**Manhole survey rig**

**Who needs it and why**
- Sewer authorities are building registers of their manholes. Sending people down to measure is slow and dangerous.
- The rig stands over an open manhole. It takes a camera, a lamp and a laser rangefinder down the shaft, and the crew works it from a van.
- Each rig is ordered by one authority, about 5 a year. Its crew must be able to replace worn parts from ordinary trade suppliers.

**What it must do**
- Carry 2 kg of sensors to 5 m below the road, in under a minute.
- See all round, from straight up to straight down.
- Bring the sensors 350 mm off centre, below a neck up to 400 mm deep.
- Locate points within 20 mm at 5 m depth.
- If power fails, nothing may drop, and everything must come out by hand.
- Stop from the van or at the rig.

**What it must fit**
- Openings of 600 to 625 mm, with 50 mm clear all round.
- No load on the cover's frame, up to 800 mm across.
- At most 1.5 m of road width and 3.5 m of height, under trees and wires.
- Ground that differs by 100 mm between supports.
- Two people wheel it between manholes, over 50 mm bumps; 120 kg at most.
- The van gives 48 V DC, 720 W.

**Environment**
- Rain and road dirt above (IP54); sewer water and short flooding below (IP67).
- Traffic must see it at dusk.

**The maker**
- A general machine shop that cuts, machines, bends, welds and prints. Outside suppliers cast, mould, extrude, forge, coat, cut gears and make circuit boards.

---

## What the shaft asks

The lens sits about 105 mm above the road when the rig is set up, so 5 m of depth needs 5.1 m of travel. A 20 mm error at 5 m is 0.23° of swing. Heading matters as much, because the laser also looks sideways.

The load cases are:
- **Lifting:** all that hangs on the rope, 510 N. I size the drum and eye bolt for 1.5 times that, 765 N.
- **Arm out:** about 7.8 kg at 400 mm, which is 31 N m.
- **Tilting:** 2 kg of sensors on a 2 kg head, 72 mm from the axis, which is 2.8 N m.

## Choices that set the layout

| Question | Taken | Alternative | Why it loses |
|---|---|---|---|
| What carries the head? | Telescopic mast, hoisted by a rope | Head on a bare rope | It swings and spins; 0.23° uses up the whole error |
| How many stages? | Four | Two | Parked height is 4.2 m |
| Mast section | Three thin rails in a triangle | One large tube | It needs keys against turning; three rails hold each other and leave the middle free |
| Off-centre reach | Parallelogram arm | Plain hinged arm | The arm's angle would add to the laser's angle |
| Frame | Aluminium | Steel, same sections | 4.3 litres of tube and bar weigh 34 kg, not 12; the rig reaches 127 kg |

Three stages would also pass, at 3.3 m. I take four for more depth: 6.0 m of travel, with the top at 3.15 m when fully raised.

## A mast that folds into itself

Each rail has stainless tubes of 35, 30 and 25 mm with 1.5 mm walls, and an innermost 20 mm tube with a 3 mm wall. That wall makes it 59% stiffer than 1.5 mm would. At full reach each pair still overlaps by about 465 mm, between a bronze guide in the outer tube's mouth and a bronze ring on the inner tube's top.

The rope holds the innermost stage, which collects the others on the way up. A wiper under each guide keeps grit out. The outer tubes run between waisted rollers in slots, so play can be set out.

With the arm out at full depth I estimate 1.3° of lean and a 42 mm shift at the foot. An inclinometer with a heading gyro on the foot corrects the survey.

## Force on each axis

| Axis | Needed | Available |
|---|---|---|
| Lift | 510 N | 0.64 N m × 90 × 0.7 / 58 mm = 690 N; the brake holds 1,550 N |
| Slew | 7.8 kg at 0.4 m, to 30°/s in 2 s: 0.3 N m; 0.7 N m more at 1.3° of lean, plus seals | 20 N m rated, 40 N m peak |
| Swing | 31 N m on a 53 mm lever: 585 N | 0.8 N m on a 4 mm lead: about 1,130 N |
| Tilt | 2.8 N m | 3 N m rated; gearhead 6 N m |
| Pan | Little: 2.8 N m × sin 1.3° = 0.06 N m, plus friction and inertia | As tilt |

**Lift.** 690 N asks 40 N m of a gearbox rated at 110. The drum takes the rope in one grooved layer, since the tube round it leaves no room for crossed turns. The sheave is turned 12° to face the drum's middle.

**Slew.** The paired bearings sit 25 mm apart and see 31 N m / 25 mm = 1.2 kN each. A stop ring ends the turn at 185° each way, so the leads cannot wind up.

**Swing.** The screw's lever is 37 mm with the arm hanging, where the load is near zero, and 53 mm with it level. A ball screw runs back under load, so the motor has a 1 N m brake; holding takes 0.33 N m.

**Tilt.** The head turns its motor with 2.8 N m / 50 = 0.056 N m, and unpowered that motor holds only about 0.015 N m. So it has a 0.2 N m spring-applied brake, under a cover 30 mm longer than the pan's.

The steppers count steps from a home edge or an end switch. Each point is approached from the same side, which takes up the gears' play. Dowels clock the joints from the mast's foot to the sensor plate.

## Standing over the hole

Three legs cannot rock. On a 690 mm radius they clear the frame and keep the rig 1.34 m wide over its levers. With the weight central, tipping takes 1,030 N × 0.345 m = 355 N m.

The legs are M24 screws with 270 mm of travel. Set up, the castors hang 200 mm clear. To roll, the legs go up, and three pawls carry the mast 170 mm higher.

## Ten cores down the shaft

Four steppers fed from the cabinet would need 16 motor cores. I put their drivers in a sealed can on the mast's foot, so one ten-core cable serves everything, through a spring reel with a slip ring. Six leads pass on through the hollow slew shaft. Motors, gearheads, brakes, bearings, seals, castors, optics, switches and connectors are catalogue parts.

## Five a year: cut, turned and milled

No piece earns a mould or a pattern at this volume.

| Pieces | Material | Process | What it asks of the shape |
|---|---|---|---|
| Base, posts, bars | 6061 tube and bar | Sawn, TIG welded | Straight members, mitred ends |
| Cheeks, links, wrist plates | 6061 plate | Laser; fitted holes finished in jigs | Flat outlines |
| Mast tubes | Stainless 304 | Sawn from drawn tube | Stock diameters that nest |
| Guides, rings | Phosphor bronze | Turned | Plain sleeves, soft-soldered |
| Yokes, shoulder, fork, sensor case | 6061, anodised | Milled | Corners a cutter can reach |
| Drum, slew housing, joint blocks | 6061, anodised | Turned | Round bodies |
| Shafts, rollers | Stainless 303 | Turned | Shoulders that locate bearings |
| Slew gears | 42CrMo4 | Turned, hobbed | Room for the hob to run out |
| Cabinet | 5052 sheet | Laser, bent, welded | 2 mm sheet, one bend radius |
| Sheaves | Acetal | Turned | Pressed-in bushes |

## Building and opening it

1. Weld base and tower separately and bolt them together. Fit legs and castors.
2. Build the slew unit on the mast's foot. Nest the tubes and clamp each set in its yoke.
3. Lay the stand on its side, slide the mast in and set the rollers.
4. Hang the arm, wrist and head. Fit winch and reel, then reeve rope and cable.
5. Fit the cabinet, test the brakes and calibrate in a surveyed shaft.

Arm motor, wrist drives and head unplug without opening the can. Each joint block is reamed together with its wrist plates or fork, so these are replaced as numbered sets.

## Check against the brief

| Target | Verdict |
|---|---|
| 5 m deep | Met: 5.9 m at the lens, 5.5 m with the arm out |
| Under a minute | Met: 200 mm/s, 26 s for 5.1 m |
| 2 kg of sensors | Met on lift, slew, swing and pan. Tilt: to be tested, since 2.8 of its 3 N m leaves little for the seal and the leads |
| All round, up to down | Met with the arm out: pan 360°, tilt 180°. With the arm hanging, the mast's foot blocks the camera's view straight up |
| 350 mm off centre, below the neck | Met: 400 mm; the raised arm's top is 0.5 m below the road |
| 20 mm at 5 m | To be tested; I expect about 10 mm, but the errors of play, lean and heading must still be added up |
| Power failure | Met: lift, arm and tilt each have a spring-applied brake that holds about three times its load |
| Recovery by hand | Winch: a cordless drill on its motor needs 510 N × 58 mm / (90 × 0.7) + 1 N m of brake = 1.5 N m, which it has. But from 6 m the closed brake slips for 1,480 turns and takes up 9 kJ; its maker must say whether it bears that, or it needs a hand release. Arm: a battery frees the brake; whether it then sinks far enough to pass the neck is to be tested |
| Two stops | Met: either one cuts the drives and closes all three brakes |
| 600 mm opening | Met: folded, all stays within a 200 mm radius, which leaves 100 mm clear where 50 is asked |
| Cover's frame unloaded | Met: feet begin 674 mm from centre |
| 1.5 m wide, 3.5 m high | Met: 1.34 m and 3.15 m |
| 100 mm uneven ground | Met: each leg can rise 200 mm before the castors touch |
| 50 mm bumps | Clearance met: 70 mm under the raised feet, and 93 mm under the head, which its brake keeps tilted up; sagging, it would leave about 40 mm. Unaided, a wheel needs 343 N × 92 / 60 = 526 N to climb, and half of that at chest height tips the rig on its castors (1,030 N × 0.22 m = 227 N m). So three ramps, 300 mm long, and a webbing loop for each base arm must go out with the rig; they aren't in the model yet. Two wheels then need 2 × 343 N × 50 / 300 = 114 N, which at the arms' height makes 114 N × 0.27 m = 31 N m. The push is to be tested |
| 120 kg | To be weighed; estimated 105 kg, without the parts that the model still lacks |
| 48 V, 720 W | Peak 26 A × 24 V = 624 W before converter losses; to be tested |
| IP54 and IP67 | Missed for the arm motor, which hangs in the shaft and is only IP65, so it needs a square sealed cover that takes the place of its hangers, since they leave no room for a wall. Whether its end clears the pivot pin and, with the arm raised, the shoulder plate is to be checked; the rest is to be tested |
| Seen at dusk | Two red beacons on the front posts; how far they are seen is to be tested |
| Worn parts from trade suppliers | Met for rope, bearings, bushes, seals, wipers and motors; missed for the mast's bronze guides and rings, the rollers, the leg nuts, the fairlead and the sheaves, which are made to drawing. The last four must become catalogue parts, with new seats; for guides and rings, would the buyer take a spare set with each rig? |

Weak spots, all still open:
- The foot's sideways shift is worked out from its lean, not measured, so deep points never reach the laser's 2 mm. The surveyed shaft must show that they keep within 20 mm.
- Only the controller keeps the arm folded in the neck; there is no catch. The pan has no end stop either, so the controller must keep its leads from winding up. The arm needs a catch, and the pan a stop ring like the slew's.
- The head has no bumper. An ultrasonic sensor stops the descent 60 mm above an obstacle, but nothing guards the head sideways, so a rubber bumper must be added.
- One rope carries the mast, so nobody may be in the shaft; whether the authority can work by that rule is still to be asked. For work on the head, the pawls hold the mast without it.
- Nothing is explosion-protected; the crew must test for gas first. Gas can also rise later, so a certified detector at the head must cut the van's supply well below the explosive limit, and the drill and the battery must then wait until the gas has cleared; whether its zones ask for more, the authority must say.

## Not yet fit for a live sewer

The model that follows still lacks the arm motor's cover, the arm's catch, the pan's stop, the head's bumper, the four catalogue parts, the ramps and loops, and the gas detector. All of them hold up its release.

design.py (build123d, millimetres) builds the pieces and their assembly, and ends with product, the parts list, where each made piece names the folder of its shop programs. Its other words: bodies: what moves as one, the first standing still; joins: how the copies of a body hold; joints: a tree, each at 0 in the pose drawn; stops: copies that meet at the end of a range; loops: pins that close a linkage; couples: gears, screws, belts and cables; followers: pushed along until they touch; cables: drawn only; order: each copy with the way it comes from, and how far; show: about six seconds of the product at work; digs: goes into the ground; yearly: how many are made in a year; spec: the ratings, loads, sizes and flows of such a product; drives: what moves each axis; tools: tool points with their payload; tolerances: datums, sizes and fits that matter, by piece. Part 1 of 5:

FILE: design.py
"""Manhole survey robot: a three-legged stand, a telescopic mast on a rope winch, and a four-axis arm with camera, lamp and laser."""
import math
from contextlib import contextmanager

from build123d import *


# ---------------------------------------------------------------- general
WAYS = (210, 330, 90)  # legs, posts and mast rails: left, right, rear
FRONT, RIGHT, LEFT = 270, 30, 150  # the three faces between them
UP, DOWN, EAST, WEST, NORTH, SOUTH = (0, 0, 1), (0, 0, -1), (1, 0, 0), (-1, 0, 0), (0, 1, 0), (0, -1, 0)
PITCH = {3: 0.5, 4: 0.7, 5: 0.8, 6: 1, 8: 1.25, 10: 1.5, 24: 3}  # ISO 261 coarse
CLEAR = {3: 3.4, 4: 4.5, 5: 5.5, 6: 6.6, 8: 9, 10: 11}  # ISO 273 medium
LEAD_IN, MITRE = 0.5, 60
SHEET, BEND_R = 2, 2
PIN_D, BUSH_D, BUSH_L, BUSH_FLANGE, BUSH_PRESS = 8, 10, 7.5, 1, 0.04  # every plain pivot
SLEEVE_D = PIN_D - 0.02  # f7, a running fit in the pressed-in bushes
SHEAVE_ROOM, PIVOT_ROOM = 0.6, 1.8  # end room of the pins through two and through four unmachined plates, which may come thick
WASHERS = {3: (3.2, 7, 0.5), 5: (5.3, 10, 1), 8: (8.4, 16, 1.6)}  # ISO 7089
BONDED = {3: (3.6, 7.5, 1), 4: (4.5, 7, 1)}  # bonded seals under screw heads
CORD, GLAND_DEPTH, GROOVE_W = 1.5, 1.2, 2  # O-rings, squeezed by a fifth
MOUTH_STEP, MOUTH_CONE = 0.6, 1.6  # screw holes lie in a wider mouth, which the ring passes untouched; a 20 degree cone behind them squeezes it
BEARINGS = {"6004": (20, 42, 12), "6802": (15, 24, 5), "7006": (30, 55, 13), "7000": (10, 26, 8)}  # ISO 15
SEAT_PRESS, JOURNAL_PRESS = 0.014, 0.01  # N7 in aluminium, k5 on steel; shoulders locate the rings
SEAT_SLIDE = 0.012  # H7, where the seat is pushed over a standing outer ring by hand
DOWEL_D, DOWEL_DEEP = 4, 8  # ISO 2338 pins clock every joint between mast and laser
DOWEL_SLOT, CUT_SLOT = (4.02, 5), (4.2, 5)  # the second pin of a pair stands in a slot that points at the first: milled, or cut by laser

# ---------------------------------------------------------------- base
BASE_TOP, BASE_W, BASE_H, BASE_WALL = 490, 50, 40, 4
BASE_LOW = BASE_TOP - BASE_H
ARM_START, BEAM_N = 165, 265
LEG_R, LEG_M, LEG_TOP, LEG_THREAD, LEG_LIFT = 690, 24, 550, 390, 270
BLOCK, BLOCK_H, BLOCK_LOW = 60, 70, 445
NUT_D, NUT_L, NUT_FLANGE, NUT_FLANGE_H, NUT_PRESS = 32, 40, 44, 8, 0.09
LOCK_Z, LEVER_Z, LEVER_D, LEVER_BEND, LEVER_SLOPE = 500, 539, 10, 20, 35
LEVER_BACK, LEVER_OUT, LEVER_TIP = 18, 28, 34
SOLE, SOLE_D, SOLE_BALL, SOLE_BALL_Z, SOLE_STUD, STOP_PIN = 20, 32, 12, 9, 16, (5, 32)  # the ball joint of the foot
STOP_PIN_Z = BLOCK_LOW - NUT_FLANGE_H - LEG_LIFT - STOP_PIN[0] / 2
CASTOR_R, CASTOR_HOLES, CASTOR_PLATE = 520, (105, 80), (135, 110)  # castor plate 105 x 80 for M10
CASTOR_TRAIL, WHEEL_D, WHEEL_W, AXLE_DROP = 42, 220, 65, 140
CASTOR_TURNS = (272, 310, 0)
CLAMP_T, SPACER_D, SPACER_WALL = 8, 16, 2.5
SPACER_SHORT = 0.2  # faced this much under the height of the arm as measured
PAD, PAD_T, PAD_BOLT, INSTRUMENT_R = (50, 90), 12, 33, 330

# ---------------------------------------------------------------- tower
POST_R, POST, POST_WALL, TOWER_TOP = 190, 40, 3, 1620
FOOT_T, CAP_T, POST_CABLE_Z = 12, 6, 695
POST_LOW = BASE_TOP + PAD_T + FOOT_T
BAR_W, BAR_H, BAR_WALL = 20, 25, 2
BAR_N = POST_R / 2 + POST / 2 * math.sin(math.radians(60))
BAR_LOW, BAR_REEL, BAR_MID, BAR_TOP = 620, 865, 1062, 1583
ROLLER_LEVELS, ROLLER_D, ROLLER_W, ROLLER_WAIST, ROLLER_FLANK = (1300, 1535), 40, 37.6, 25, 30
CHEEK_T, CHEEK_H, CHEEK_END = 5, 30, 200
ROLLER_SET, ROLLER_PLAY = 2, 0.05  # each roller can be set this far in and out
STACK_TOP, PARK, SWITCH_RISES, RISE = 880, 170, (190, 200), 225  # the mast rises to its pawls, top switch, final limit and buffers
PAWL_R, PAWL_W, PAWL_BACK, PAWL_NOSE, PAWL_HEEL = 158, 39.3, 12, 42, 18
STOP_T, STOP_W, STOP_R, BUFFER, TOP_BUFFER, TOP_BUFFER_R = 8, 30, 120, (18, 4), (20, 20), 129
STOP_LEVELS = (STACK_TOP + RISE + TOP_BUFFER[1], 1557)
SWITCH_HOLES, SWITCH_W, SWITCH_H = (145, 160), 16, 10  # each face stands 2 from the outer yoke's ear
SWITCH_ASIDE, SWITCH_SET, SWITCH_PLATE_T = 12, 1.5, 3  # beside the ear's slit, and set in slots
SHEAVE_Z, SHEAVE_D, SHEAVE_R, SHEAVE_W, SHEAVE_GAP = 1660, 82, 37, 18, 20.4
ROPE_SKEW, KEEPER = 12, 46  # the rope's sheave looks at the middle of the drum; a pin over each sheave keeps a slack line in
CABLE_D, CABLE_DROP = 7, 60  # the head cable falls this far from the axis
FAIRLEAD_N, FAIRLEAD_D, FAIRLEAD_H, FAIRLEAD_T = 262, 22, 60, 6

# ---------------------------------------------------------------- mast
RAIL_R, TUBES, TUBE_WALL, INNER_WALL = 100, (35, 30, 25, 20), 1.5, 3  # the three inner tubes
TUBE_L = (2068, 2057, 2055, 2050)
TRAVELS = (1320, 1560, 1560, 1560)
LIFT = sum(TRAVELS)
YOKE_T, YOKE_GAP, YOKE_R, YOKE_HOLE, YOKE_WALL, YOKE_SEAT = 30, 2, 90, 157, 7.5, 10
YOKE_LOW = [STACK_TOP - YOKE_T - k * (YOKE_T + YOKE_GAP) for k in range(4)]
WIPERS, WIPER_SEAT = [(30, 37, 4), (25, 32, 4), (20, 28, 4)], 5  # in the yoke, under the mouth of each tube
BOSS_H = (YOKE_GAP, YOKE_GAP, 0)  # the upper two yokes land on the next with their bosses; the third stays clear of the silt on the foot
TUBE_LOW = [low - boss + WIPER_SEAT for low, boss in zip(YOKE_LOW, BOSS_H)] + [YOKE_LOW[3] + YOKE_SEAT]
LANDING_Z, LANDING_L = TUBE_LOW[3] + TUBE_L[3] + DOWEL_D / 2, 26  # each inner tube picks up its third tube by a cross pin, in the dry
EAR_END, SLIT, LEDGE, BOSS_WALL = 8, 6.5, 2, 2.5  # clamp ears of the yokes
RING_L, SOLDER_GAP, GUIDE_PLAY, RING_PLAY = 20, 0.2, 0.2, 0.3  # the tubes hold 0.1 outside and 0.2 in the bore
PAWL_Z = YOKE_LOW[3] + PARK - PAWL_BACK
CROSS_H, CROSS_LOW, CROSS_PITCH, CROSS_COUNT = 95, 1465, 300, 5
TUBE_CAP_D, TUBE_CAP_DEEP, TUBE_BOLT = 52, 32, 14
ROLLER_R = RAIL_R + ROLLER_WAIST / 2 + TUBES[0] / 2 / math.cos(math.radians(ROLLER_FLANK)) + ROLLER_PLAY

# ---------------------------------------------------------------- winch, measured along its axis from the mast
WINCH_Z, WINCH_D, WINCH_WALL, WINCH_FROM, WINCH_TO = 562, 130, 3, -32, 350
WINCH_BORE = WINCH_D - 2 * WINCH_WALL
END_T, END_SPIGOT, SADDLE_T = 8, 20, 20
SADDLES = (WINCH_FROM + END_SPIGOT / 2, WINCH_TO - END_SPIGOT / 2)
END_SCREWS, BULKHEAD_SCREWS = (120, 240), (60, 180, 300)  # angles from the underside
SLOT_ANGLE, SLOT_W, OUTLET_ANGLE, OUTLETS = 106, 24, -55, (225, 285)
DRUM_D, DRUM_FLANGE, DRUM_FROM, DRUM_TO, DRUM_HUB, DRUM_BORE = 115, 122, -8, 111, (20, 76), 22
ROPE_D, ROPE_PITCH, DRUM_RIM, DRUM_RELIEF, RELIEF_D = 4, 4.6, 4, 9, 97
ROPE_GROOVE, GROOVE_START, GROOVE_TURNS, ROPE_TURNS = (2.3, 1.5, 60), 2.5, 22, 20  # floor, depth and angle; left-handed
BULKHEAD, BULKHEAD_T, GEAR_PILOT, GEAR_BOLTS = 114, 20, 50, 36
DRUM_KEYS, DRUM_KEY, SHAFT_END, ENCODER_BOLTS = (48, 152), (6, 25), 168, 31
WINCH_RATIO, DRAINS, ANCHOR_ANGLE = 90, (50, 260), 90
END_DISH, END_WALL = (96, 4), 7
FORK_GAP, FORK_JAW, FORK_PIN_Z, FORK_TIP_Z = 9, 3.5, 25, 80  # the rope's fork terminal, from the top of the can

# ---------------------------------------------------------------- reel
REEL_Z, REEL_D, REEL_DISC, REEL_HALF = 680, 330, 3, 42
CORE_D, CORE_WALL, CORE_HALF, HUB_SPIGOT, HUB_BOSS, UNIT_BOLTS, UNIT_SINK = 150, 10, 31, 2, 60, 36, 6
CORE_GLAND_Z, GLAND_FLAT = 5, 20  # the cable's gland points inward from a flat in the core's bore
ARBOR_LOW, STATOR_LOW = 4.5, 8.5  # the cable leaves the axle between the two sleeves
REEL_POST, REEL_POST_T, REEL_POST_AT, REEL_BOLT, AXLE_PLATE = 50, 15, 51, 13, 46

# ---------------------------------------------------------------- connection box and cabinet
BOX_X, BOX_W, BOX_H, BOX_D, BOX_LID = -142, 80, 165, 76, 3
BOX_MID, BOX_WALL, BOX_FLOOR, BOX_BOLT, FOAM_T = 40, 8, 18, 18, 1.5
BOX_SOCKETS, BOX_SWITCH, BOX_TOP_HOLES, SOCKET_PLATE = [(-17, 55), (17, 55)], (0, -35), (-17, 19), (27, 72)
CAB_N, CAB_W, CAB_LOW, CAB_TOP, CAB_FRONT = BAR_N + BAR_W / 2, 380, 725, 1625, 333
CAB_MID, TRAY_D, SEAL_T, CAB_SLOPE, CAB_DROP = (CAB_LOW + CAB_TOP) / 2, 52, 2, 30, 50
HOOD_N = CAB_N + TRAY_D + SEAL_T
RAIN_LIP = 6  # a flat roof over the seam stands out so far
STRAP_LEVELS, STRAP_N, STRAP_L, STRAP_W = (815, 1175, 1535), 155, 80, 14
CAB_BOLT, CAB_INLETS, STOP_BUTTON_Z, RESET_Z = 100, (-160, -135, -110, -85, 85, 110, 135, 160, -60), 1400, 1320  # the first inlet is M16, the others M12
MODULES = {"Converter": ((230, 125, 60), (1440, -112)), "Fuse block": ((80, 40, 50), (1365, -15)), "Contactor": ((80, 45, 80), (1365, 40), (1365, 92)),
           "Safety relay": ((110, 45, 100), (1380, 150)), "Winch driver": ((130, 90, 40), (1190, -70)), "Brake chopper": ((140, 60, 30), (1200, 130)), "Return block": ((70, 60, 24), (1235, 25))}  # size and places
CONTROL_AT, CONTROL_SIZE, DRIVER_SIZE, LAMP_SIZE, BOARD_T, BOARD_EDGE, STANDOFF = (900, 0), (100, 140), (160, 96), (76, 30), 1.6, 5, 10
CONTROL_PLUGS = {"supply": (43, 30), "safety": (43, 8), "winch": (43, -30), "brake": (24, -62), "line": (3, -62), "encoder": (-22, -62),
                 "left": (-32, 62), "right": (-20, 62), "top": (-5, 62), "head": (24, 62)}
DRIVER_PLUGS = {"feed": (72, 16), "slew": (48, 41), "arm": (16, 41), "pan": (-16, 41), "tilt": (-48, 41),
                "home": (-60, -41), "folded": (-45, -41), "raised": (-30, -41), "level": (-12, -41), "head": (16, -41)}
LAMP_PLUG = (23, 0)

# ---------------------------------------------------------------- slew unit, measured from the top of the mast's foot
SLEW_Z = YOKE_LOW[3] + YOKE_T
CAN_D, CAN_WALL, CAN_LOW, CAN_TOP, CAN_SCREW = 150, 3, 6, 382, 6
CAN_BORE, CAN_SEAT, CAN_MOUTH = 145, 56, 9.5  # both ends are bored for their O-rings
SLEW_HUB, SLEW_BOLTS, SLEW_FLOOR, SLEW_RIM, DECK_Z, DECK_D, DECK_T, DECK_BOLTS = 72, 55, 20, 122, 58, 140, 6, 65.5
SHAFT_CABLES = {"arm": (3.1, -3.9, 5), "folded": (6.6, 0, 3), "raised": (-6.6, 0, 3), "pan": (-3.1, 3.9, 5), "tilt": (-3.1, -3.9, 5),
                "head": (3.1, 3.9, 5)}  # place and size of each in the hollow shaft
SLEW_SEAL, SLEW_BEARINGS, SLEW_BORE, SLEW_FLANGE, SLEW_FACE, FLANGE_BOLTS = (40, 55, 7), (-22, 3), 18, 60, -42, 23.5
GEAR_Z, GEAR_HUB, GEAR_W, GEAR_TEETH, PINION_TEETH = 16, 15, 12, 55, 22  # module 1
GEAR_HUB_D, GEAR_NOSE, GEAR_BOSS, LUG_R, LUG_W = 40, (36, 2), (46, 1), 26, 16  # the lug lies over the keyway
SLEW_KEY, SLEW_KEY_H, SLEW_KEYSEAT, SLEW_KEYWAY = (8, 22), 7, 4, 3.3  # DIN 6885 for a 30 mm shaft
SLEW_VANE_R, SLEW_VANE_T, SLEW_VANE_HUB, VANE_DOWEL_R, HOME_R, HOME_GAP = 28.5, 2, 39, 19, 24.5, 1
SLEW_STOP, RING_TURN = 185, 35  # the lug takes the stop ring along for the last degrees each way
STOP_RING, STOP_RING_BOLTS, TOOTH_R = (54, 98, 8), 38, 22
BACKLASH = 0.06
CENTRES, SLEW_RATIO, HEAD_PILOT, HEAD_BOLTS = (GEAR_TEETH + PINION_TEETH) / 2, 20, 36, 23
BRACKET_X, BRACKET_FOOT, BRACKET_H, BRACKET_BOLTS, DRIVER_Z = -45, 22, 200, 30, 115
LID_T, LID_SPIGOT, LID_BOSS = 4, 18, (30, 4)  # under the lid
SWITCH_L, LEVEL_AT, LEVEL_SIZE, LEVEL_BOLT = 30, (2, -44), (40, 30, 14), 15

# ---------------------------------------------------------------- arm
SHOULDER_TOP, SHOULDER_T, SHOULDER_X, SHOULDER_SCREWS = SLEW_Z + SLEW_FACE, 14, (-38, 30), (-28, -3, 22)
OFFSET, UPPER_Z, LINK_L, LINK_W, LINK_T = 44, 712, 400, 30, 8
PIVOT_1, PIVOT_2 = (-OFFSET / 2, UPPER_Z - OFFSET), (OFFSET / 2, UPPER_Z)
SIDE, SIDE_T, LINK_Y = 44, 8, 45.1
NUT_AT, TIE_AT, TIE_D, TAIL, CABLE_TIES = 235, 296, 12, 44, (120, 200)
SWITCH_ALONG, SWITCH_ACROSS, OVERRUN = 42, 13.5, 2  # the drive bar's edge reaches each end switch 2 degrees before the end, and the stop 2 degrees past it
END_SWITCHES = [(PIVOT_1[0] - SWITCH_ACROSS, PIVOT_1[1] - SWITCH_ALONG), (PIVOT_1[0] - SWITCH_ALONG, PIVOT_1[1] - SWITCH_ACROSS)]
ARM_STOP = [p - (LINK_W + PIN_D) / 2 / (math.cos(math.radians(OVERRUN)) - math.sin(math.radians(OVERRUN))) for p in PIVOT_1]
SHOULDER_DOWELS, ARM_SOCKET = (-15, 10), (12, -20)
NEMA23, NEMA23_HOLES, NEMA23_PILOT, NEMA17 = 56.4, 47.14, 38.1, 42.3  # NEMA ICS 16 flanges
MOTOR_AT, HOUSING_W, HOUSING_L, STRAP_SCREWS, HANGER_T, CAP_BOLTS = 94, 57.6, 59, (112, 142), 6, 20
SCREW_D, SCREW_LEAD, SCREW_END, COUPLING, SCREW_SEAL, SEAL_CAP_T = 12, 4, 310, (103, 127), (12, 22, 7), 9
TRUNNION, BALL_NUT_D, BALL_NUT_BOLTS = (34, 24), 24, 16
REACH = math.hypot(OFFSET, OFFSET + NUT_AT)
LEAN = math.degrees(math.atan2(OFFSET, OFFSET + NUT_AT))
STROKE = REACH - math.hypot(OFFSET, NUT_AT - OFFSET)

# ---------------------------------------------------------------- pan and tilt modules, measured from the block's front face
JOINT_D, JOINT_FLATS, JOINT_L, JOINT_END, JOINT_SCREW = 72, 64, 22, 36, 9
COVER_D, COVER_BORE, COVER_L, COVER_END, COVER_SCREW, COVER_MOUTH = 63.5, 58.6, 102, 5, 3.5, 6.5
TILT_BRAKE = (40, 30)  # diameter and length
COVER_LENGTHS = {"pan": COVER_L, "tilt": COVER_L + TILT_BRAKE[1]}
JOINT_SEAL, JOINT_BEARINGS, JOINT_BOLTS, JOINT_RATIO = (18, 26, 4), (-10, -25), 24, 50
OUTPUT_D, OUTPUT_FACE, OUTPUT_PILOT, OUTPUT_BOLTS = 36, 9, 16, 13
VANE_R, VANE_T, SENSOR_ANGLE, SENSOR, SENSOR_GAP, JOINT_DOWEL_Z = 28, 3, 135, (4, 25), 0.6, -16
PULL_DOWEL, PULL_THREAD, PULL_DEEP = (6, 16), (4, 6), 10  # ISO 8733: a screw in its end draws it out of the block
PULL_PRESS, KEEPER_WASHER = 0.008, (4.3, 12, 1)  # m6; the ISO 7093 washer of the screw beside each dowel laps over its end
SHAFT_LOCK_Z = -16.5  # a set screw on the gearhead's shaft, reached through a port in the block
LEAD_PLUG, SWITCH_PLUG, SOCKET_COLLAR = (12, 15, 28, 30), (8, 10, 16, 20), 4  # thread, diameter, height and reach of the angled plugs
PAN_Z, TILT_Z, PAN_ANGLE, WRIST_T = 238, 178, 15, 12
FORK_W, FORK_LEG, FORK_TOP, FORK_TIP = 38, 6, 10, 15

# ---------------------------------------------------------------- head
HEAD_W, HEAD_D, HEAD_CORNER, HEAD_DROP = 200, 110, 10, 44
PLATE_T, GASKET_T, RUBBER_T, CASE_H, CASE_WALL, CASE_FLOOR = 8, 1, 1.2, 43, 8, 3
WINDOW_X, WINDOW, GLASS_T, OPTICS_DROP = 47, (80, 32), 3, 20
HEAD_CHEEK_X, HEAD_CHEEK_T, HEAD_CHEEK_W, HEAD_CHEEK_BOLT, HEAD_CHEEK_DOWEL = JOINT_L / 2 + OUTPUT_FACE, 10, 64, 22, 13
CAMERA_X, LASER_X, OPTIC_BOLTS, HEAD_SOCKET = 30, 67, (-22, 6), (72, 32)
FLOOR_SENSOR, FLOOR_SENSOR_AT, FLOOR_NUT = (18, 28), (-12, 10), (24, 4)  # M18 x 1, flush with the underside
LAMP_Y, LAMP_T, LAMP_BOLT, LAMP_SCREW = -38, 12, 18, 33
HEAD_SCREWS = [(x, y * (HEAD_D / 2 - (7 if x else 4))) for x in (7 - HEAD_W / 2, 0, HEAD_W / 2 - 7) for y in (-1, 1)]


# ================================================================ drawing aids
def polar(r, angle, z=0):
    return (r * math.cos(math.radians(angle)), r * math.sin(math.radians(angle)), z)


def circle(r, z, angles=(45, 135, 225, 315), x=0):
    """Places on a bolt circle."""
    return [(x + polar(r, a)[0], polar(r, a)[1], z) for a in angles]


def corners(length, width, z=0, x=0, y=0):
    return [(x + i * length / 2, y + j * width / 2, z) for i in (-1, 1) for j in (-1, 1)]


def board_holes(size, z=0, x=0, y=0):
    """At the corners, and in the middle of the edges that are over 150 long."""
    middle = [(x, y + s * (size[1] / 2 - BOARD_EDGE), z) for s in (-1, 1) if size[0] > 150]
    return corners(size[0] - 2 * BOARD_EDGE, size[1] - 2 * BOARD_EDGE, z, x, y) + middle


def half(*points):
    """Half section about Z through (radius, z); a third number chamfers that corner."""
    path = []
    for before, point, after in zip(points[-1:] + points[:-1], points, points[1:] + points[:1]):
        here = Vector(point[0], 0, point[1])
        path += [here + (Vector(p[0], 0, p[1]) - here).normalized() * point[2] for p in (before, after)] if len(point) > 2 else [here]
    return Face(Wire.make_polygon(path))


def ring(bore, d, low, high, edge=0):
    """Half section of a plain ring or disc."""
    broken = (edge,) if edge else ()
    inner = broken if bore else ()
    return half((bore / 2, low, *inner), (d / 2, low, *broken), (d / 2, high, *broken), (bore / 2, high, *inner))


def outline(*points):
    """Flat outline through (x, y); a third number rounds that corner."""
    face = Face(Wire.make_polygon([p[:2] for p in points]))
    for x, y, r in (p for p in points if len(p) > 2):
        face = face.fillet_2d(r, [face.vertices().sort_by_distance((x, y, 0))[0]])
    return face


def oblong(x0, x1, y0, y1, r=0):
    return outline(*[(x, y, r) if r else (x, y) for x, y in ((x0, y0), (x1, y0), (x1, y1), (x0, y1))])


def block(x0, x1, y0, y1, z0, z1, r=0, mode=Mode.ADD):
    extrude(Pos(0, 0, z0) * oblong(x0, x1, y0, y1, r), z1 - z0, UP, mode=mode)


def prism(flats, low, high, sides=6, mode=Mode.ADD):
    corner = flats / 2 / math.cos(math.pi / sides)
    extrude(Pos(0, 0, low) * outline(*[polar(corner, 360 * k / sides)[:2] for k in range(sides)]), high - low, UP, mode=mode)


def drill(places, along, d, depth, tap=0, blind=False, ream=False, bore=None, flat=False, sink=False):
    """Holes from each place. tap: the pitch; blind holes end in the drill's point unless flat; bore: (diameter, depth) of a counterbore; sink breaks the mouth's edge."""
    wall = [(bore[0] / 2, 0), (bore[0] / 2, bore[1]), (d / 2, bore[1])] if bore else [(d / 2 + LEAD_IN, 0), (d / 2, LEAD_IN)] if ream or sink else [(d / 2, 0)]
    wall.append((d / 2, depth))
    if blind and tap:
        wall += [((d - tap) / 2, depth), ((d - tap) / 2, depth + 3 * tap)]
    r, z = wall[-1]
    tool = Solid.revolve(half((0, 0), *wall, (0, z + (0.6 * r if blind and not flat else 0))), 360, Axis.Z)
    add([Plane(place, z_dir=along) * tool for place in places], mode=Mode.SUBTRACT)


def tapped(places, along, m, depth, blind=True):
    drill(places, along, m, depth, tap=PITCH[m], blind=blind)


def dowelled(places, along, depth=DOWEL_DEEP + 1, blind=True, d=DOWEL_D):
    drill(places, along, d, depth, ream=True, blind=blind)


def radial(d, z, angles, hole, depth, tap=False, blind=False):
    """Holes toward the axis from a round face of diameter d."""
    for angle in angles:
        drill([polar(d / 2, angle, z)], polar(-1, angle), hole, depth, tap=PITCH[hole] if tap else 0, blind=blind)


def bearing_seat(size):
    """Diameter and depth of the bore for a bearing."""
    return BEARINGS[size][1] - SEAT_PRESS, BEARINGS[size][2]


def journal(size):
    """Radius of the shaft under a bearing."""
    return (BEARINGS[size][0] + JOURNAL_PRESS) / 2


def keyseat(d, z, key, depth):
    """A round-ended seat for a DIN 6885 key, on the +X side of a shaft."""
    with BuildSketch(Plane.YZ.offset(d / 2 - depth), mode=Mode.PRIVATE) as seat:
        with Locations((0, z)):
            SlotOverall(key[1], key[0], rotation=90)
    extrude(seat.sketch, depth + 1, EAST, mode=Mode.SUBTRACT)


def slot(at, width, length, depth, angle=0):
    """A slot at that angle to X, through a flat piece."""
    with BuildSketch(mode=Mode.PRIVATE) as shape:
        with Locations(at):
            SlotOverall(length, width, rotation=angle)
    extrude(shape.sketch, depth, UP, mode=Mode.SUBTRACT)


def dowel_slot(at, depth, angle=0):
    """A milled slot with a lead-in, down from the point at."""
    width, length = DOWEL_SLOT
    for grow, deep, taper in ((0, depth, 0), (2 * LEAD_IN, LEAD_IN, 45)):
        with BuildSketch(Plane(at), mode=Mode.PRIVATE) as shape:
            SlotOverall(length + grow, width + grow, rotation=angle)
        extrude(shape.sketch, deep, DOWN, taper=taper, mode=Mode.SUBTRACT)


def keyway(width, to, low, high):
    block(0, to, -width / 2, width / 2, low, high, mode=Mode.SUBTRACT)


def box_tube(start, end, w, h, wall):
    block(start, end, -w / 2, w / 2, -h / 2, h / 2)
    block(start, end, wall - w / 2, w / 2 - wall, wall - h / 2, h / 2 - wall, mode=Mode.SUBTRACT)


def span(n, side):
    """Half the length of a member at distance n from the axis, between two spokes of width side."""
    return n * math.sqrt(3) - side


def mitred_bar(length, w, h):
    """A bar cut at 60 degrees at both ends; length is half its centre line."""
    skew = w / 2 * math.tan(math.radians(MITRE))
    extrude(outline((-length - skew, -w / 2), (length + skew, -w / 2), (length - skew, w / 2), (skew - length, w / 2)), h / 2, both=True)


def mitred_tube(length, w, h, wall):
    mitred_bar(length, w, h)
    block(-length - w, length + w, wall - w / 2, w / 2 - wall, wall - h / 2, h / 2 - wall, mode=Mode.SUBTRACT)


def legs(sides, angles):
    """The flat lengths of a bent strip, from its sides measured to the sharp outer corners."""
    back = [0, *[(BEND_R + SHEET) * math.tan(math.radians(a / 2)) for a in angles], 0]
    return [side - a - b for side, a, b in zip(sides, back, back[1:])]


def strip(sides, angles):
    """Section in XZ of a sheet that starts along X at the origin and is bent upward."""
    at, heading, outer, inner = Vector(0, 0, 0), 0, [], []
    way = lambda a: Vector(math.cos(math.radians(a)), 0, math.sin(math.radians(a)))
    for flat, angle in zip(legs(sides, angles), (*angles, 0)):
        end = at + way(heading) * flat
        centre = end + way(heading + 90) * (BEND_R + SHEET)
        for edges, depth in ((outer, 0), (inner, SHEET)):
            edges.append(Edge.make_line(at + way(heading + 90) * depth, end + way(heading + 90) * depth))
            if angle:
                edges.append(Edge.make_three_point_arc(*[centre + way(heading - 90 + angle * k / 2) * (BEND_R + SHEET - depth) for k in range(3)]))
        heading += angle
        at = centre + way(heading - 90) * (BEND_R + SHEET)
    return Face(Wire([*outer, Edge.make_line(outer[-1] @ 1, inner[-1] @ 1), *inner, Edge.make_line(inner[0] @ 0, outer[0] @ 0)]))


def spur(teeth):
    """Involute outline, module 1, 20 degrees, with a tooth on +X."""
    pitch, involute = teeth / 2, lambda a: math.tan(a) - a
    base, root, tip = pitch * math.cos(math.radians(20)), pitch - 1.25, pitch + 1
    width = lambda r: math.degrees((math.pi / 2 - BACKLASH) / teeth + involute(math.radians(20)) - involute(math.acos(min(base / r, 1))))
    radii, edges = [root + (tip - root) * k / 5 for k in range(6)], []
    for k in range(teeth):
        mid = 360 * k / teeth
        rise, fall = [polar(r, mid - width(r)) for r in radii], [polar(r, mid + width(r)) for r in reversed(radii)]
        edges += [Edge.make_spline(rise), Edge.make_three_point_arc(rise[-1], polar(tip, mid), fall[0]), Edge.make_spline(fall),
                  Edge.make_three_point_arc(fall[-1], polar(root, mid + 180 / teeth), polar(root, mid + 360 / teeth - width(root)))]
    return Face(Wire(edges))


def o_groove(bore, spigot, z):
    """Corners of an O-ring groove about z in a spigot, in rising order."""
    return [(spigot / 2, z - GROOVE_W / 2), (bore / 2 - GLAND_DEPTH, z - GROOVE_W / 2), (bore / 2 - GLAND_DEPTH, z + GROOVE_W / 2), (spigot / 2, z + GROOVE_W / 2)]


def mouth(bore, z, depth):
    """Corners of the wider mouth of a sealing bore that opens at z, from outside in; depth is negative if it goes down."""
    return [(bore / 2 + MOUTH_STEP, z, 0.3), (bore / 2 + MOUTH_STEP, z + depth), (bore / 2, z + depth + math.copysign(MOUTH_CONE, depth))]


def spigot_root(spigot, z, depth):
    """Corners of the step that fills such a mouth under the screws, from the shoulder on."""
    end = z + depth - math.copysign(LEAD_IN, depth)
    return [(spigot / 2 + MOUTH_STEP, z), (spigot / 2 + MOUTH_STEP, end), (spigot / 2, end + math.copysign(MOUTH_STEP, depth))]


# ================================================================ base
CASTOR_BOLT = (polar(CASTOR_R - CASTOR_HOLES[0] / 2, -30)[0] - CASTOR_HOLES[1] / 4,
               BEAM_N - (CASTOR_R - CASTOR_HOLES[0] / 2) / 2 - CASTOR_HOLES[1] / 4 * math.sqrt(3))
ARM_L, BEAM_HALF = LEG_R - BLOCK / 2 - ARM_START, span(BEAM_N, BASE_W)


def make_base_arm():
    with BuildPart() as arm:
        box_tube(0, ARM_L, BASE_W, BASE_H, BASE_WALL)
    return arm.part


def beam(screws):
    """Each screw's head passes the lower wall and bears on the upper one"""
    with BuildPart() as tube:
        mitred_tube(BEAM_HALF, BASE_W, BASE_H, BASE_WALL)
        drill([(s * CASTOR_BOLT[0], CASTOR_BOLT[1], BASE_H / 2) for s in (-1, 1)], DOWN, SPACER_D + 1, BASE_H)
        for m, places in screws.items():
            drill([(x, y, BASE_H / 2) for x, y in places], DOWN, CLEAR[m], BASE_WALL)
            drill([(x, y, -BASE_H / 2) for x, y in places], UP, 2 * m, BASE_WALL, sink=True)
    return tube.part


def make_winch_beam():
    return beam({6: [(BOX_X + s * BOX_BOLT, 0) for s in (-1, 1)], 8: [(x, 0) for x in SADDLES]})


def make_reel_beam():
    return beam({6: [p[:2] for p in corners(2 * REEL_POST_AT + REEL_POST_T, 2 * REEL_BOLT)]})


def make_leg_block():
    with BuildPart() as lug:
        block(-BLOCK / 2, BLOCK / 2, -BLOCK / 2, BLOCK / 2, 0, BLOCK_H, r=3)
        drill([(0, 0, 0)], UP, NUT_D, BLOCK_H, ream=True)
        tapped([(BLOCK / 2, 0, LOCK_Z - BLOCK_LOW)], WEST, 8, (BLOCK - NUT_D) / 2 + 1, blind=False)
    return lug.part


def make_leg_nut():
    with BuildPart() as nut:  # M24 inside; pressed into the block, on which its flange bears
        revolve(half((LEG_M / 2, -NUT_FLANGE_H), (NUT_FLANGE / 2, -NUT_FLANGE_H, 1), (NUT_FLANGE / 2, 0), ((NUT_D + NUT_PRESS) / 2, 0),
                     ((NUT_D + NUT_PRESS) / 2, NUT_L, 1), (LEG_M / 2, NUT_L)), Axis.Z)
    return nut.part


def make_leg():
    with BuildPart() as leg:  # M24 on its upper end
        revolve(half((0, SOLE), (LEG_M / 2, SOLE, 1), (LEG_M / 2, LEG_TOP, 1), (0, LEG_TOP)), Axis.Z)
        drill([(LEG_M / 2, 0, LEVER_Z)], WEST, LEVER_D + 0.1, LEG_M)
        drill([(LEG_M / 2, 0, STOP_PIN_Z)], WEST, STOP_PIN[0] + 0.05, LEG_M)
        tapped([(0, 0, SOLE)], UP, 8, SOLE_STUD + 2.5)
    return leg.part


def make_leg_lever():
    with BuildPart() as lever:
        with BuildLine(Plane.XZ):
            shank = Line((-LEVER_BACK, 0), (LEVER_OUT, 0))
            bend = JernArc(shank @ 1, shank % 1, LEVER_BEND, -LEVER_SLOPE)
            Line(bend @ 1, bend @ 1 + bend % 1 * LEVER_TIP)
        with BuildSketch(Plane.YZ.offset(-LEVER_BACK)):
            Circle(LEVER_D / 2)
        sweep()
    return lever.part


def make_castor_clamp():
    with BuildPart() as plate:
        block(-CASTOR_PLATE[0] / 2, CASTOR_PLATE[0] / 2, -CASTOR_PLATE[1] / 2, CASTOR_PLATE[1] / 2, 0, CLAMP_T, r=12)
        drill(corners(*CASTOR_HOLES, CLAMP_T), DOWN, CLEAR[10], CLAMP_T)
    return plate.part


def make_castor_spacer():
    with BuildPart() as spacer:  # one on each bolt: the two plates squeeze the arm before they meet it
        revolve(ring(SPACER_D - 2 * SPACER_WALL, SPACER_D, 0, BASE_H - SPACER_SHORT), Axis.Z)
    return spacer.part


def make_pad():
    with BuildPart() as pad:
        block(-PAD[0] / 2, PAD[0] / 2, -PAD[1] / 2, PAD[1] / 2, 0, PAD_T, r=6)
        tapped([(0, s * PAD_BOLT, PAD_T) for s in (-1, 1)], DOWN, 8, PAD_T, blind=False)
    return pad.part


# ================================================================ tower
POST_L, BAR_HALF = TOWER_TOP - CAP_T - POST_LOW, span(BAR_N, POST)


def make_post():
    with BuildPart() as post:
        box_tube(0, POST_L, POST, POST, POST_WALL)
        drill([(POST_CABLE_Z - POST_LOW, 0, -POST / 2)], UP, 12, POST_WALL)  # beacon cable and vent
        drill([(9, 0, POST / 2)], DOWN, 4, POST_WALL)  # weep hole
    return post.part


def make_post_foot():
    with BuildPart() as foot:
        block(-PAD[0] / 2, PAD[0] / 2, -PAD[1] / 2, PAD[1] / 2, 0, FOOT_T, r=6)
        drill([(0, s * PAD_BOLT, FOOT_T) for s in (-1, 1)], DOWN, CLEAR[8], FOOT_T)
    return foot.part


def make_post_cap():
    with BuildPart() as cap:
        block(-POST / 2, POST / 2, -POST / 2, POST / 2, 0, CAP_T, r=2)
        drill([(0, 0, CAP_T)], DOWN, 16, CAP_T, tap=1.5)  # M16 x 1.5 stem of the beacon
    return cap.part


def make_crossbar():
    with BuildPart() as bar:
        mitred_tube(BAR_HALF, BAR_W, BAR_H, BAR_WALL)
        drill([(0, 0, -BAR_H / 2)], UP, 4, BAR_WALL)  # vent for welding
    return bar.part


def make_top_bar():
    with BuildPart() as bar:  # solid, since the rope's sheave bends and twists it
        mitred_bar(BAR_HALF, BAR_W, BAR_H)
    return bar.part


def make_cabinet_bar():
    with BuildPart() as bar:  # solid
        mitred_bar(BAR_HALF, BAR_W, BAR_H)
        tapped([(s * CAB_BOLT, -BAR_W / 2, 0) for s in (-1, 1)], NORTH, 5, BAR_W, blind=False)
    return bar.part


def make_roller_cheek():
    with BuildPart() as cheek:
        end, root = CHEEK_END - ROLLER_R, POST_R - POST / 2 - ROLLER_R
        extrude(outline((-12, -9, 6), (root, -CHEEK_H / 2), (end, -CHEEK_H / 2, 3), (end, CHEEK_H / 2, 3), (root, CHEEK_H / 2), (-12, 9, 6)), CHEEK_T, UP)
        slot((0, 0), CLEAR[5], CLEAR[5] + 2 * ROLLER_SET, CHEEK_T)
    return cheek.part


def make_park_cheek():
    with BuildPart() as cheek:
        end, root = CHEEK_END - PAWL_R, POST_R - POST / 2 - PAWL_R
        extrude(outline((-PAWL_HEEL, -10, 6), (root, -CHEEK_H / 2), (end, -CHEEK_H / 2, 3), (end, CHEEK_H / 2, 3), (root, CHEEK_H / 2), (-PAWL_HEEL, 10, 6)), CHEEK_T, UP)
        drill([(0, 0, CHEEK_T)], DOWN, CLEAR[5], CHEEK_T)
    return cheek.part


def make_park_pawl():
    """It stands upright against the post; turned in, it carries the mast's foot on its back, and its heel bears on the post"""
    with BuildPart() as pawl:
        extrude(outline((-PAWL_HEEL, -PAWL_BACK, 1), (PAWL_BACK, -PAWL_BACK, PAWL_BACK + 2), (PAWL_BACK, PAWL_NOSE, 1), (2, PAWL_NOSE, 3), (-PAWL_HEEL, 0, 6)), PAWL_W, UP)
        drill([(0, 0, PAWL_W)], DOWN, PIN_D + 0.2, PAWL_W)
    return pawl.part


def make_roller_sleeve():
    with BuildPart() as sleeve:  # clamped between the cheeks; the roller runs on it
        revolve(ring(PIN_D - 2, SLEEVE_D, -POST / 2, POST / 2), Axis.Z)
    return sleeve.part


def make_guide_roller():
    flank = (ROLLER_D - ROLLER_WAIST) / 2 / math.tan(math.radians(ROLLER_FLANK))
    floor = ROLLER_WAIST / 2 + 2 * math.tan(math.radians(ROLLER_FLANK))
    with BuildPart() as roller:
        revolve(half((BUSH_D / 2, -ROLLER_W / 2, LEAD_IN), (ROLLER_D / 2, -ROLLER_W / 2, 1), (ROLLER_D / 2, -flank), (floor, -2), (floor, 2), (ROLLER_D / 2, flank),
                     (ROLLER_D / 2, ROLLER_W / 2, 1), (BUSH_D / 2, ROLLER_W / 2, LEAD_IN)), Axis.Z)
    return roller.part


def make_stop_plate():
    with BuildPart() as plate:
        block(STOP_R, POST_R - POST / 2, -STOP_W / 2, STOP_W / 2, 0, STOP_T, r=2)
        tapped([(TOP_BUFFER_R, 0, STOP_T)], DOWN, 6, STOP_T, blind=False)
    return plate.part


def make_switch_plate():
    with BuildPart() as plate:
        block(SWITCH_HOLES[0] - 7, POST_R - POST / 2, -SWITCH_W / 2, SWITCH_W / 2, 0, SWITCH_PLATE_T, r=1)
        for r in SWITCH_HOLES:
            slot((r, 0), CLEAR[3], CLEAR[3] + 2 * SWITCH_SET, SWITCH_PLATE_T)
    return plate.part


def make_stop_buffer():
    with BuildPart() as buffer:  # the mast lands on it at full speed
        block(STOP_R, STOP_R + BUFFER[0], -STOP_W / 2, STOP_W / 2, 0, BUFFER[1], r=2)
    return buffer.part


def sheave_cheek(n, nose, skew=0, t=0):
    """A cheek that hooks over the top bar and carries a sheave at n from the axis, with its keeper; it crosses the bar at the angle skew, t beside the sheave."""
    back, face = ((BAR_N + s * BAR_W / 2 + t * math.sin(math.radians(skew))) / math.cos(math.radians(skew)) for s in (-1, 1))
    top, axle = BAR_H / 2, SHEAVE_Z - BAR_TOP
    with BuildPart() as cheek:
        extrude(outline((face, -nose, 2), (face + 14, -nose, 4), (face + 14, top + 22, 20), (n + 8, axle + KEEPER + 10, 9), (n - 10, axle + KEEPER + 10, 9), (n - 15, axle - 12, 12),
                        (back, top), (face, top)), CHEEK_T, UP)
        drill([(n, axle, CHEEK_T), (n, axle + KEEPER, CHEEK_T)], DOWN, PIN_D + 0.2, CHEEK_T)
    return cheek.part


def make_rope_cheek():
    return sheave_cheek(SHEAVE_R, 70, ROPE_SKEW, SHEAVE_GAP / 2 + CHEEK_T)


def make_left_rope_cheek():
    return sheave_cheek(SHEAVE_R, 70, ROPE_SKEW, -SHEAVE_GAP / 2)


def make_cable_cheek():
    return sheave_cheek(CABLE_DROP + SHEAVE_R, BAR_H / 2)


def make_sheave():
    with BuildPart() as sheave:
        revolve(half((BUSH_D / 2, -SHEAVE_W / 2, LEAD_IN), (SHEAVE_D / 2, -SHEAVE_W / 2, 1), (SHEAVE_D / 2, -6), (SHEAVE_R - 3.5, -2), (SHEAVE_R - 3.5, 2), (SHEAVE_D / 2, 6),
                     (SHEAVE_D / 2, SHEAVE_W / 2, 1), (BUSH_D / 2, SHEAVE_W / 2, LEAD_IN)), Axis.Z)
    return sheave.part


def make_fairlead_arm():
    with BuildPart() as arm:
        extrude(outline((BAR_N - BAR_W / 2, -35, 3), (FAIRLEAD_N + 22, -20, 16), (FAIRLEAD_N + 22, 20, 16), (BAR_N - BAR_W / 2, 35, 3)), FAIRLEAD_T, UP)
        drill([(FAIRLEAD_N, 0, FAIRLEAD_T)], DOWN, FAIRLEAD_D, FAIRLEAD_T, ream=True)
    return arm.part


def make_fairlead():
    neck, groove = FAIRLEAD_D / 2 + 0.04, -FAIRLEAD_T - 0.1
    with BuildPart() as eye:  # pressed into the arm, and kept there by a circlip
        revolve(half((7, -14, 1.5), (neck, -14, LEAD_IN), (neck, groove - 1.3), (10.5, groove - 1.3), (10.5, groove), (neck, groove), (neck, 0), (15, 0), (15, FAIRLEAD_H, 2), (7, FAIRLEAD_H, 3)), Axis.Z)
    return eye.part


# ================================================================ mast
CROSS_MIDDLE = TUBES[0] / math.sqrt(3)
CROSS_SIDES = (RAIL_R * math.sqrt(3) - TUBES[0] / 2 - CROSS_MIDDLE, CROSS_MIDDLE, RAIL_R * math.sqrt(3) - TUBES[0] / 2 - CROSS_MIDDLE)
CROSS_ANGLES = (60, 60)


def mast_tube(stage):
    with BuildPart() as tube:
        revolve(ring(TUBES[stage] - 2 * (INNER_WALL if stage == 3 else TUBE_WALL), TUBES[stage], 0, TUBE_L[stage]), Axis.Z)
        if not stage:
            drill([(0, TUBES[0] / 2, TUBE_L[0] - TUBE_BOLT)], SOUTH, CLEAR[6], TUBES[0])
        if stage == 2:
            dowelled([(0, TUBES[2] / 2, LANDING_Z - TUBE_LOW[2])], SOUTH, TUBES[2], blind=False)
    return tube.part


def make_outer_tube():
    return mast_tube(0)


def make_second_tube():
    return mast_tube(1)


def make_third_tube():
    return mast_tube(2)


def make_inner_tube():
    return mast_tube(3)


def sleeve(bore, d):
    with BuildPart() as bronze:
        revolve(ring(bore, d, 0, RING_L), Axis.Z)
    return bronze.part


def guide(stage):
    """Soft-soldered into the mouth of the next larger tube; this stage slides in it. The three rails keep each other from turning, so no tube is keyed"""
    return sleeve(TUBES[stage] + GUIDE_PLAY, TUBES[stage - 1] - 2 * TUBE_WALL - SOLDER_GAP)


def slide_ring(stage):
    """Two are soft-soldered onto the tube and slide in the next larger one; the lower lands on the guide"""
    return sleeve(TUBES[stage] + SOLDER_GAP, TUBES[stage - 1] - 2 * TUBE_WALL - RING_PLAY)


def make_second_guide():
    return guide(1)


def make_third_guide():
    return guide(2)


def make_inner_guide():
    return guide(3)


def make_second_ring():
    return slide_ring(1)


def make_third_ring():
    return slide_ring(2)


def make_inner_ring():
    return slide_ring(3)


def clamp_screw(stage):
    return RAIL_R + TUBES[stage] / 2 + YOKE_WALL


def yoke(stage):
    """A ring with three slit clamps; the last one is the mast's foot and carries the slew unit."""
    d, foot = TUBES[stage], stage == 3
    side = d / 2 + YOKE_WALL
    with BuildPart() as plate:
        with BuildSketch() as shape:
            Circle(YOKE_R)
            with PolarLocations(0, 3):
                add(oblong(YOKE_R - 20, clamp_screw(stage) + EAR_END, -side, side, 3))
            fillet(shape.vertices().filter_by(lambda v: abs(math.hypot(v.X, v.Y) - YOKE_R) < 0.01 and abs(v.Y) > 1), 11)
        extrude(amount=YOKE_T)
        if not foot and BOSS_H[stage]:
            with Locations(*circle(RAIL_R, -BOSS_H[stage] / 2, (0, 120, 240))):
                Cylinder(WIPERS[stage][1] / 2 + BOSS_WALL, BOSS_H[stage])
        revolve(ring(0, YOKE_HOLE, 0, YOKE_T - YOKE_SEAT if foot else YOKE_T), Axis.Z, mode=Mode.SUBTRACT)
        for angle in (0, 120, 240):
            extrude(Rot(0, 0, angle) * oblong(RAIL_R, RAIL_R + 40, -SLIT / 2, SLIT / 2), YOKE_T, UP, both=True, mode=Mode.SUBTRACT)
            drill([polar(RAIL_R, angle, YOKE_T)], DOWN, d, YOKE_T - YOKE_SEAT if foot else YOKE_T + BOSS_H[stage], ream=True, blind=foot, flat=True)
            if foot:
                drill([polar(RAIL_R, angle, YOKE_T)], DOWN, d - 2 * LEDGE, YOKE_T)  # drains the tube, and lets the telescope breathe
            else:
                drill([polar(RAIL_R, angle, -BOSS_H[stage])], UP, WIPERS[stage][1], WIPER_SEAT, ream=True, blind=True, flat=True)
            ear = Rot(0, 0, angle) * Pos(clamp_screw(stage), 0, YOKE_T / 2)
            drill([(ear * Pos(0, side)).position], polar(-1, angle + 90), CLEAR[6], side)
            tapped([(ear * Pos(0, -side)).position], polar(1, angle + 90), 6, side, blind=False)
        if foot:
            drill([(0, 0, YOKE_T)], DOWN, SLEW_HUB, YOKE_SEAT, ream=True)
            drill(circle(SLEW_BOLTS, YOKE_T), DOWN, CLEAR[6], YOKE_SEAT)
            dowelled(circle(SLEW_BOLTS, YOKE_T, [FRONT - WAYS[2]]), DOWN, YOKE_SEAT, blind=False)
        if stage == 2:  # the can's lower screws come out through these
            radial(2 * YOKE_R, SLEW_Z + CAN_LOW + CAN_SCREW - YOKE_LOW[stage], [a - WAYS[2] for a in CAN_SCREWS], 9, YOKE_R - YOKE_HOLE / 2 + 1)
    return plate.part


def make_outer_yoke():
    return yoke(0)


def make_second_yoke():
    return yoke(1)


def make_third_yoke():
    return yoke(2)


def make_mast_foot():
    return yoke(3)


def make_cross_plate():
    with BuildPart() as plate:
        extrude(strip(CROSS_SIDES, CROSS_ANGLES), CROSS_H / 2, both=True)
    return plate.part

def make_tube_cap():
    bore = TUBES[0] / 2 + 0.1
    with BuildPart() as cap:  # keeps rain out, and lands on the upper stop plate
        revolve(half((bore, 0, LEAD_IN), (TUBE_CAP_D / 2, 0, LEAD_IN), (TUBE_CAP_D / 2, TUBE_CAP_DEEP + 6, 3), (0, TUBE_CAP_DEEP + 6), (0, TUBE_CAP_DEEP), (bore, TUBE_CAP_DEEP)), Axis.Z)
        drill([(0, TUBE_CAP_D / 2, TUBE_CAP_DEEP - TUBE_BOLT)], SOUTH, CLEAR[6], 12)
        tapped([(0, -TUBE_CAP_D / 2, TUBE_CAP_DEEP - TUBE_BOLT)], NORTH, 6, 12, blind=False)
    return cap.part


# ================================================================ winch: Z along its axis, +X downward
SLOT = (DRUM_FROM + 2, DRUM_TO - 2)
WINCH_SPIGOT, ANCHOR_Z = WINCH_BORE - 0.3, DRUM_TO - DRUM_RIM - DRUM_RELIEF / 2


def make_winch_tube():
    turned = lambda angles: [a - SLOT_ANGLE for a in angles]  # the rope's slot lies on +X
    with BuildPart() as tube:
        revolve(ring(WINCH_BORE, WINCH_D, WINCH_FROM, WINCH_TO), Axis.Z)
        keyseat(WINCH_D, sum(SLOT) / 2, (SLOT_W, SLOT[1] - SLOT[0]), 8)
        for z in SADDLES:
            radial(WINCH_D, z, turned([0]), CLEAR[8], 5)
            radial(WINCH_D, z, turned(END_SCREWS), CLEAR[5], 5)
        radial(WINCH_D, BULKHEAD + BULKHEAD_T / 2, turned(BULKHEAD_SCREWS), CLEAR[5], 5)
        for z in OUTLETS:
            radial(WINCH_D, z, turned([OUTLET_ANGLE]), 12.2, 5)
        for z in DRAINS:
            radial(WINCH_D, z, turned([0]), 5, 5)
    return tube.part


def end_screws():
    radial(WINCH_SPIGOT, END_SPIGOT / 2, [0], 8, 18.5, tap=True, blind=True)
    radial(WINCH_SPIGOT, END_SPIGOT / 2, END_SCREWS, 5, 9, tap=True, blind=True)


def end_rim():
    return [(WINCH_D / 2, -END_T, 2), (WINCH_D / 2, 0), (WINCH_SPIGOT / 2, 0), (WINCH_SPIGOT / 2, END_SPIGOT, 1)]


def make_bearing_end():
    seat, width = bearing_seat("6004")
    with BuildPart() as end:
        revolve(half((17, -END_T, LEAD_IN), *end_rim(), (seat / 2, END_SPIGOT, LEAD_IN), (seat / 2, END_SPIGOT - width), (17, END_SPIGOT - width)), Axis.Z)
        end_screws()
        tapped(circle(ENCODER_BOLTS, -END_T, (90, 270)), UP, 4, 9)
    return end.part


def make_motor_end():
    dish = END_DISH[1] - END_T
    with BuildPart() as end:
        revolve(half((0, dish), (END_DISH[0] / 2, dish), (END_DISH[0] / 2, -END_T, 1), *end_rim(), (35, END_SPIGOT, 1), (35, dish + END_WALL), (0, dish + END_WALL)), Axis.Z)
        end_screws()
        drill([(0, 0, dish)], UP, 16, END_WALL, tap=1.5)  # M16 x 1.5 plug over the motor's hexagon
    return end.part


def make_bulkhead():
    seat, width = BEARINGS["6004"][1] + SEAT_SLIDE, BEARINGS["6004"][2]
    with BuildPart() as wall:
        revolve(half((seat / 2, 0, LEAD_IN), (WINCH_SPIGOT / 2, 0, 1), (WINCH_SPIGOT / 2, BULKHEAD_T, 1), (GEAR_PILOT / 2, BULKHEAD_T, LEAD_IN), (GEAR_PILOT / 2, BULKHEAD_T - 3),
                     (17, BULKHEAD_T - 3), (17, width), (seat / 2, width)), Axis.Z)
        drill(circle(GEAR_BOLTS, 0), UP, CLEAR[6], BULKHEAD_T, bore=(11, 7))
        radial(WINCH_SPIGOT, BULKHEAD_T / 2, BULKHEAD_SCREWS, 5, 9, tap=True, blind=True)
    return wall.part


def rope_groove():
    floor, depth, angle = ROPE_GROOVE
    low, high, flare = DRUM_D / 2 - depth, DRUM_D / 2 + 0.2, (depth + 0.2) * math.tan(math.radians(angle / 2))
    turn = Solid.sweep(half((low, -floor / 2), (high, -floor / 2 - flare), (high, floor / 2 + flare), (low, floor / 2)), Wire([Edge.make_helix(ROPE_PITCH, ROPE_PITCH, DRUM_D / 2, lefthand=True)]), is_frenet=True)
    for k in range(GROOVE_TURNS):
        add(Pos(0, 0, GROOVE_START + k * ROPE_PITCH) * turn, mode=Mode.SUBTRACT)


def make_drum():
    a, b, under, hollow = DRUM_FROM + DRUM_RIM, DRUM_TO - DRUM_RIM, RELIEF_D / 2, 40
    with BuildPart() as drum:  # the tube round it lies too close for the rope to cross a turn or pass a flange
        revolve(half((hollow, DRUM_FROM, 1), (DRUM_FLANGE / 2, DRUM_FROM, 1), (DRUM_FLANGE / 2, a), (under, a), (under, a + DRUM_RELIEF), (DRUM_D / 2, a + DRUM_RELIEF),
                     (DRUM_D / 2, b - DRUM_RELIEF), (under, b - DRUM_RELIEF), (under, b), (DRUM_FLANGE / 2, b), (DRUM_FLANGE / 2, DRUM_TO, 1), (hollow, DRUM_TO, 1),
                     (hollow, DRUM_HUB[1]), (DRUM_BORE / 2, DRUM_HUB[1], LEAD_IN), (DRUM_BORE / 2, DRUM_HUB[0], LEAD_IN), (hollow, DRUM_HUB[0])), Axis.Z)
        rope_groove()
        keyway(DRUM_KEY[0], DRUM_BORE / 2 + 2.8, *DRUM_HUB)
        radial(RELIEF_D, ANCHOR_Z, [ANCHOR_ANGLE], 5, 9, tap=True)  # the rope's eye is screwed on here, through the slot
    return drum.part


def make_drum_shaft():
    left, fit, seat, groove = WINCH_FROM + END_SPIGOT, journal("6004"), DRUM_BORE / 2 - 0.015, DRUM_HUB[0] - 0.1
    with BuildPart() as shaft:
        revolve(half((0, -75), (6, -75, LEAD_IN), (6, left - 14), (fit, left - 14, LEAD_IN), (fit, left), (seat, left, 0.3), (seat, groove - 1.3), (10.5, groove - 1.3), (10.5, groove), (seat, groove),
                     (seat, DRUM_HUB[1]), (13, DRUM_HUB[1], LEAD_IN), (13, BULKHEAD, LEAD_IN), (fit, BULKHEAD), (fit, SHAFT_END, 1), (0, SHAFT_END)), Axis.Z)
        for d, z in zip((DRUM_BORE, 20), DRUM_KEYS):
            keyseat(d, z, DRUM_KEY, 3.5)
    return shaft.part


def make_saddle():
    with BuildPart() as saddle:
        with BuildSketch():
            add(oblong(-BASE_W / 2 + 2, BASE_W / 2 - 2, 0, 16))
            with Locations((0, WINCH_Z - BASE_TOP)):
                Circle(WINCH_D / 2, mode=Mode.SUBTRACT)
        extrude(amount=SADDLE_T)
        drill([(0, 0, SADDLE_T / 2)], NORTH, CLEAR[8], 9)
    return saddle.part


# ================================================================ reel
CORE_BORE, CORE_BOLTS, AXLE_HALF, AXLE_OUTLET = CORE_D - 2 * CORE_WALL, (CORE_D - CORE_WALL) / 2, CORE_HALF - HUB_SPIGOT, (STATOR_LOW - ARBOR_LOW) / 2
GLAND_SEAT, HUB_FACE = CORE_BORE / 2 + 2, CORE_HALF + GASKET_T


def make_reel_disc():
    with BuildPart() as disc:
        revolve(ring(HUB_BOSS + 0.4, REEL_D, 0, REEL_DISC), Axis.Z)
        drill(circle(CORE_BOLTS, REEL_DISC), DOWN, CLEAR[5], REEL_DISC)
    return disc.part


def make_reel_core():
    with BuildPart() as core:
        revolve(ring(CORE_BORE, CORE_D, -CORE_HALF, CORE_HALF, LEAD_IN), Axis.Z)
        for s in (-1, 1):
            tapped(circle(CORE_BOLTS, s * CORE_HALF), (0, 0, -s), 5, 14)
        keyway(GLAND_FLAT, GLAND_SEAT, -CORE_HALF, CORE_HALF)
        drill([(CORE_D / 2, 0, CORE_GLAND_Z)], WEST, 12, CORE_WALL + 1, tap=1.5)  # M12 x 1.5 gland
    return core.part


def make_reel_gasket():
    with BuildPart() as gasket:  # squeezed to 1
        revolve(ring(CORE_BORE, CORE_D, 0, RUBBER_T), Axis.Z)
        drill(circle(CORE_BOLTS, 0), UP, 5.2, RUBBER_T)
    return gasket.part


def make_reel_hub():
    seat, width = bearing_seat("6004")
    spigot, face = CORE_BORE / 2 - 0.05, REEL_HALF + REEL_DISC
    with BuildPart() as hub:
        revolve(half((seat / 2, AXLE_HALF, LEAD_IN), (spigot, AXLE_HALF, LEAD_IN), (spigot, HUB_FACE), (CORE_D / 2, HUB_FACE), (CORE_D / 2, REEL_HALF), (HUB_BOSS / 2, REEL_HALF),
                     (HUB_BOSS / 2, face, LEAD_IN), (17, face, LEAD_IN), (17, AXLE_HALF + width), (seat / 2, AXLE_HALF + width)), Axis.Z)
        drill(circle(CORE_BOLTS, REEL_HALF), DOWN, CLEAR[5], REEL_HALF - AXLE_HALF)
        drill(circle(UNIT_BOLTS, REEL_HALF, (0, 180)), DOWN, CLEAR[4], REEL_HALF - AXLE_HALF, bore=(8, UNIT_SINK))
    return hub.part


def make_reel_axle():
    end, fit = REEL_POST_AT + REEL_POST_T, journal("6004")
    with BuildPart() as axle:
        revolve(half((0, -end), (fit, -end, 1), (fit, -AXLE_HALF), (12.49, -AXLE_HALF, LEAD_IN), (12.49, AXLE_HALF, LEAD_IN), (fit, AXLE_HALF), (fit, end, 1), (0, end)), Axis.Z)
        drill([(0, 0, end)], DOWN, 10.5, end + 5, blind=True)  # cable way
        drill([(0, 0, end)], DOWN, 12, 11, tap=1.5, blind=True)  # M12 x 1.5 gland
        radial(25, AXLE_OUTLET, [180], 12, 12.5, blind=True)
        tapped([(0, 0, -end)], UP, 8, 13.5)
    return axle.part


def make_axle_plate():
    with BuildPart() as plate:
        block(-AXLE_PLATE / 2, AXLE_PLATE / 2, -AXLE_PLATE / 2, AXLE_PLATE / 2, 0, CHEEK_T, r=3)
        drill([(0, 0, CHEEK_T)], DOWN, CLEAR[8], CHEEK_T)
    return plate.part
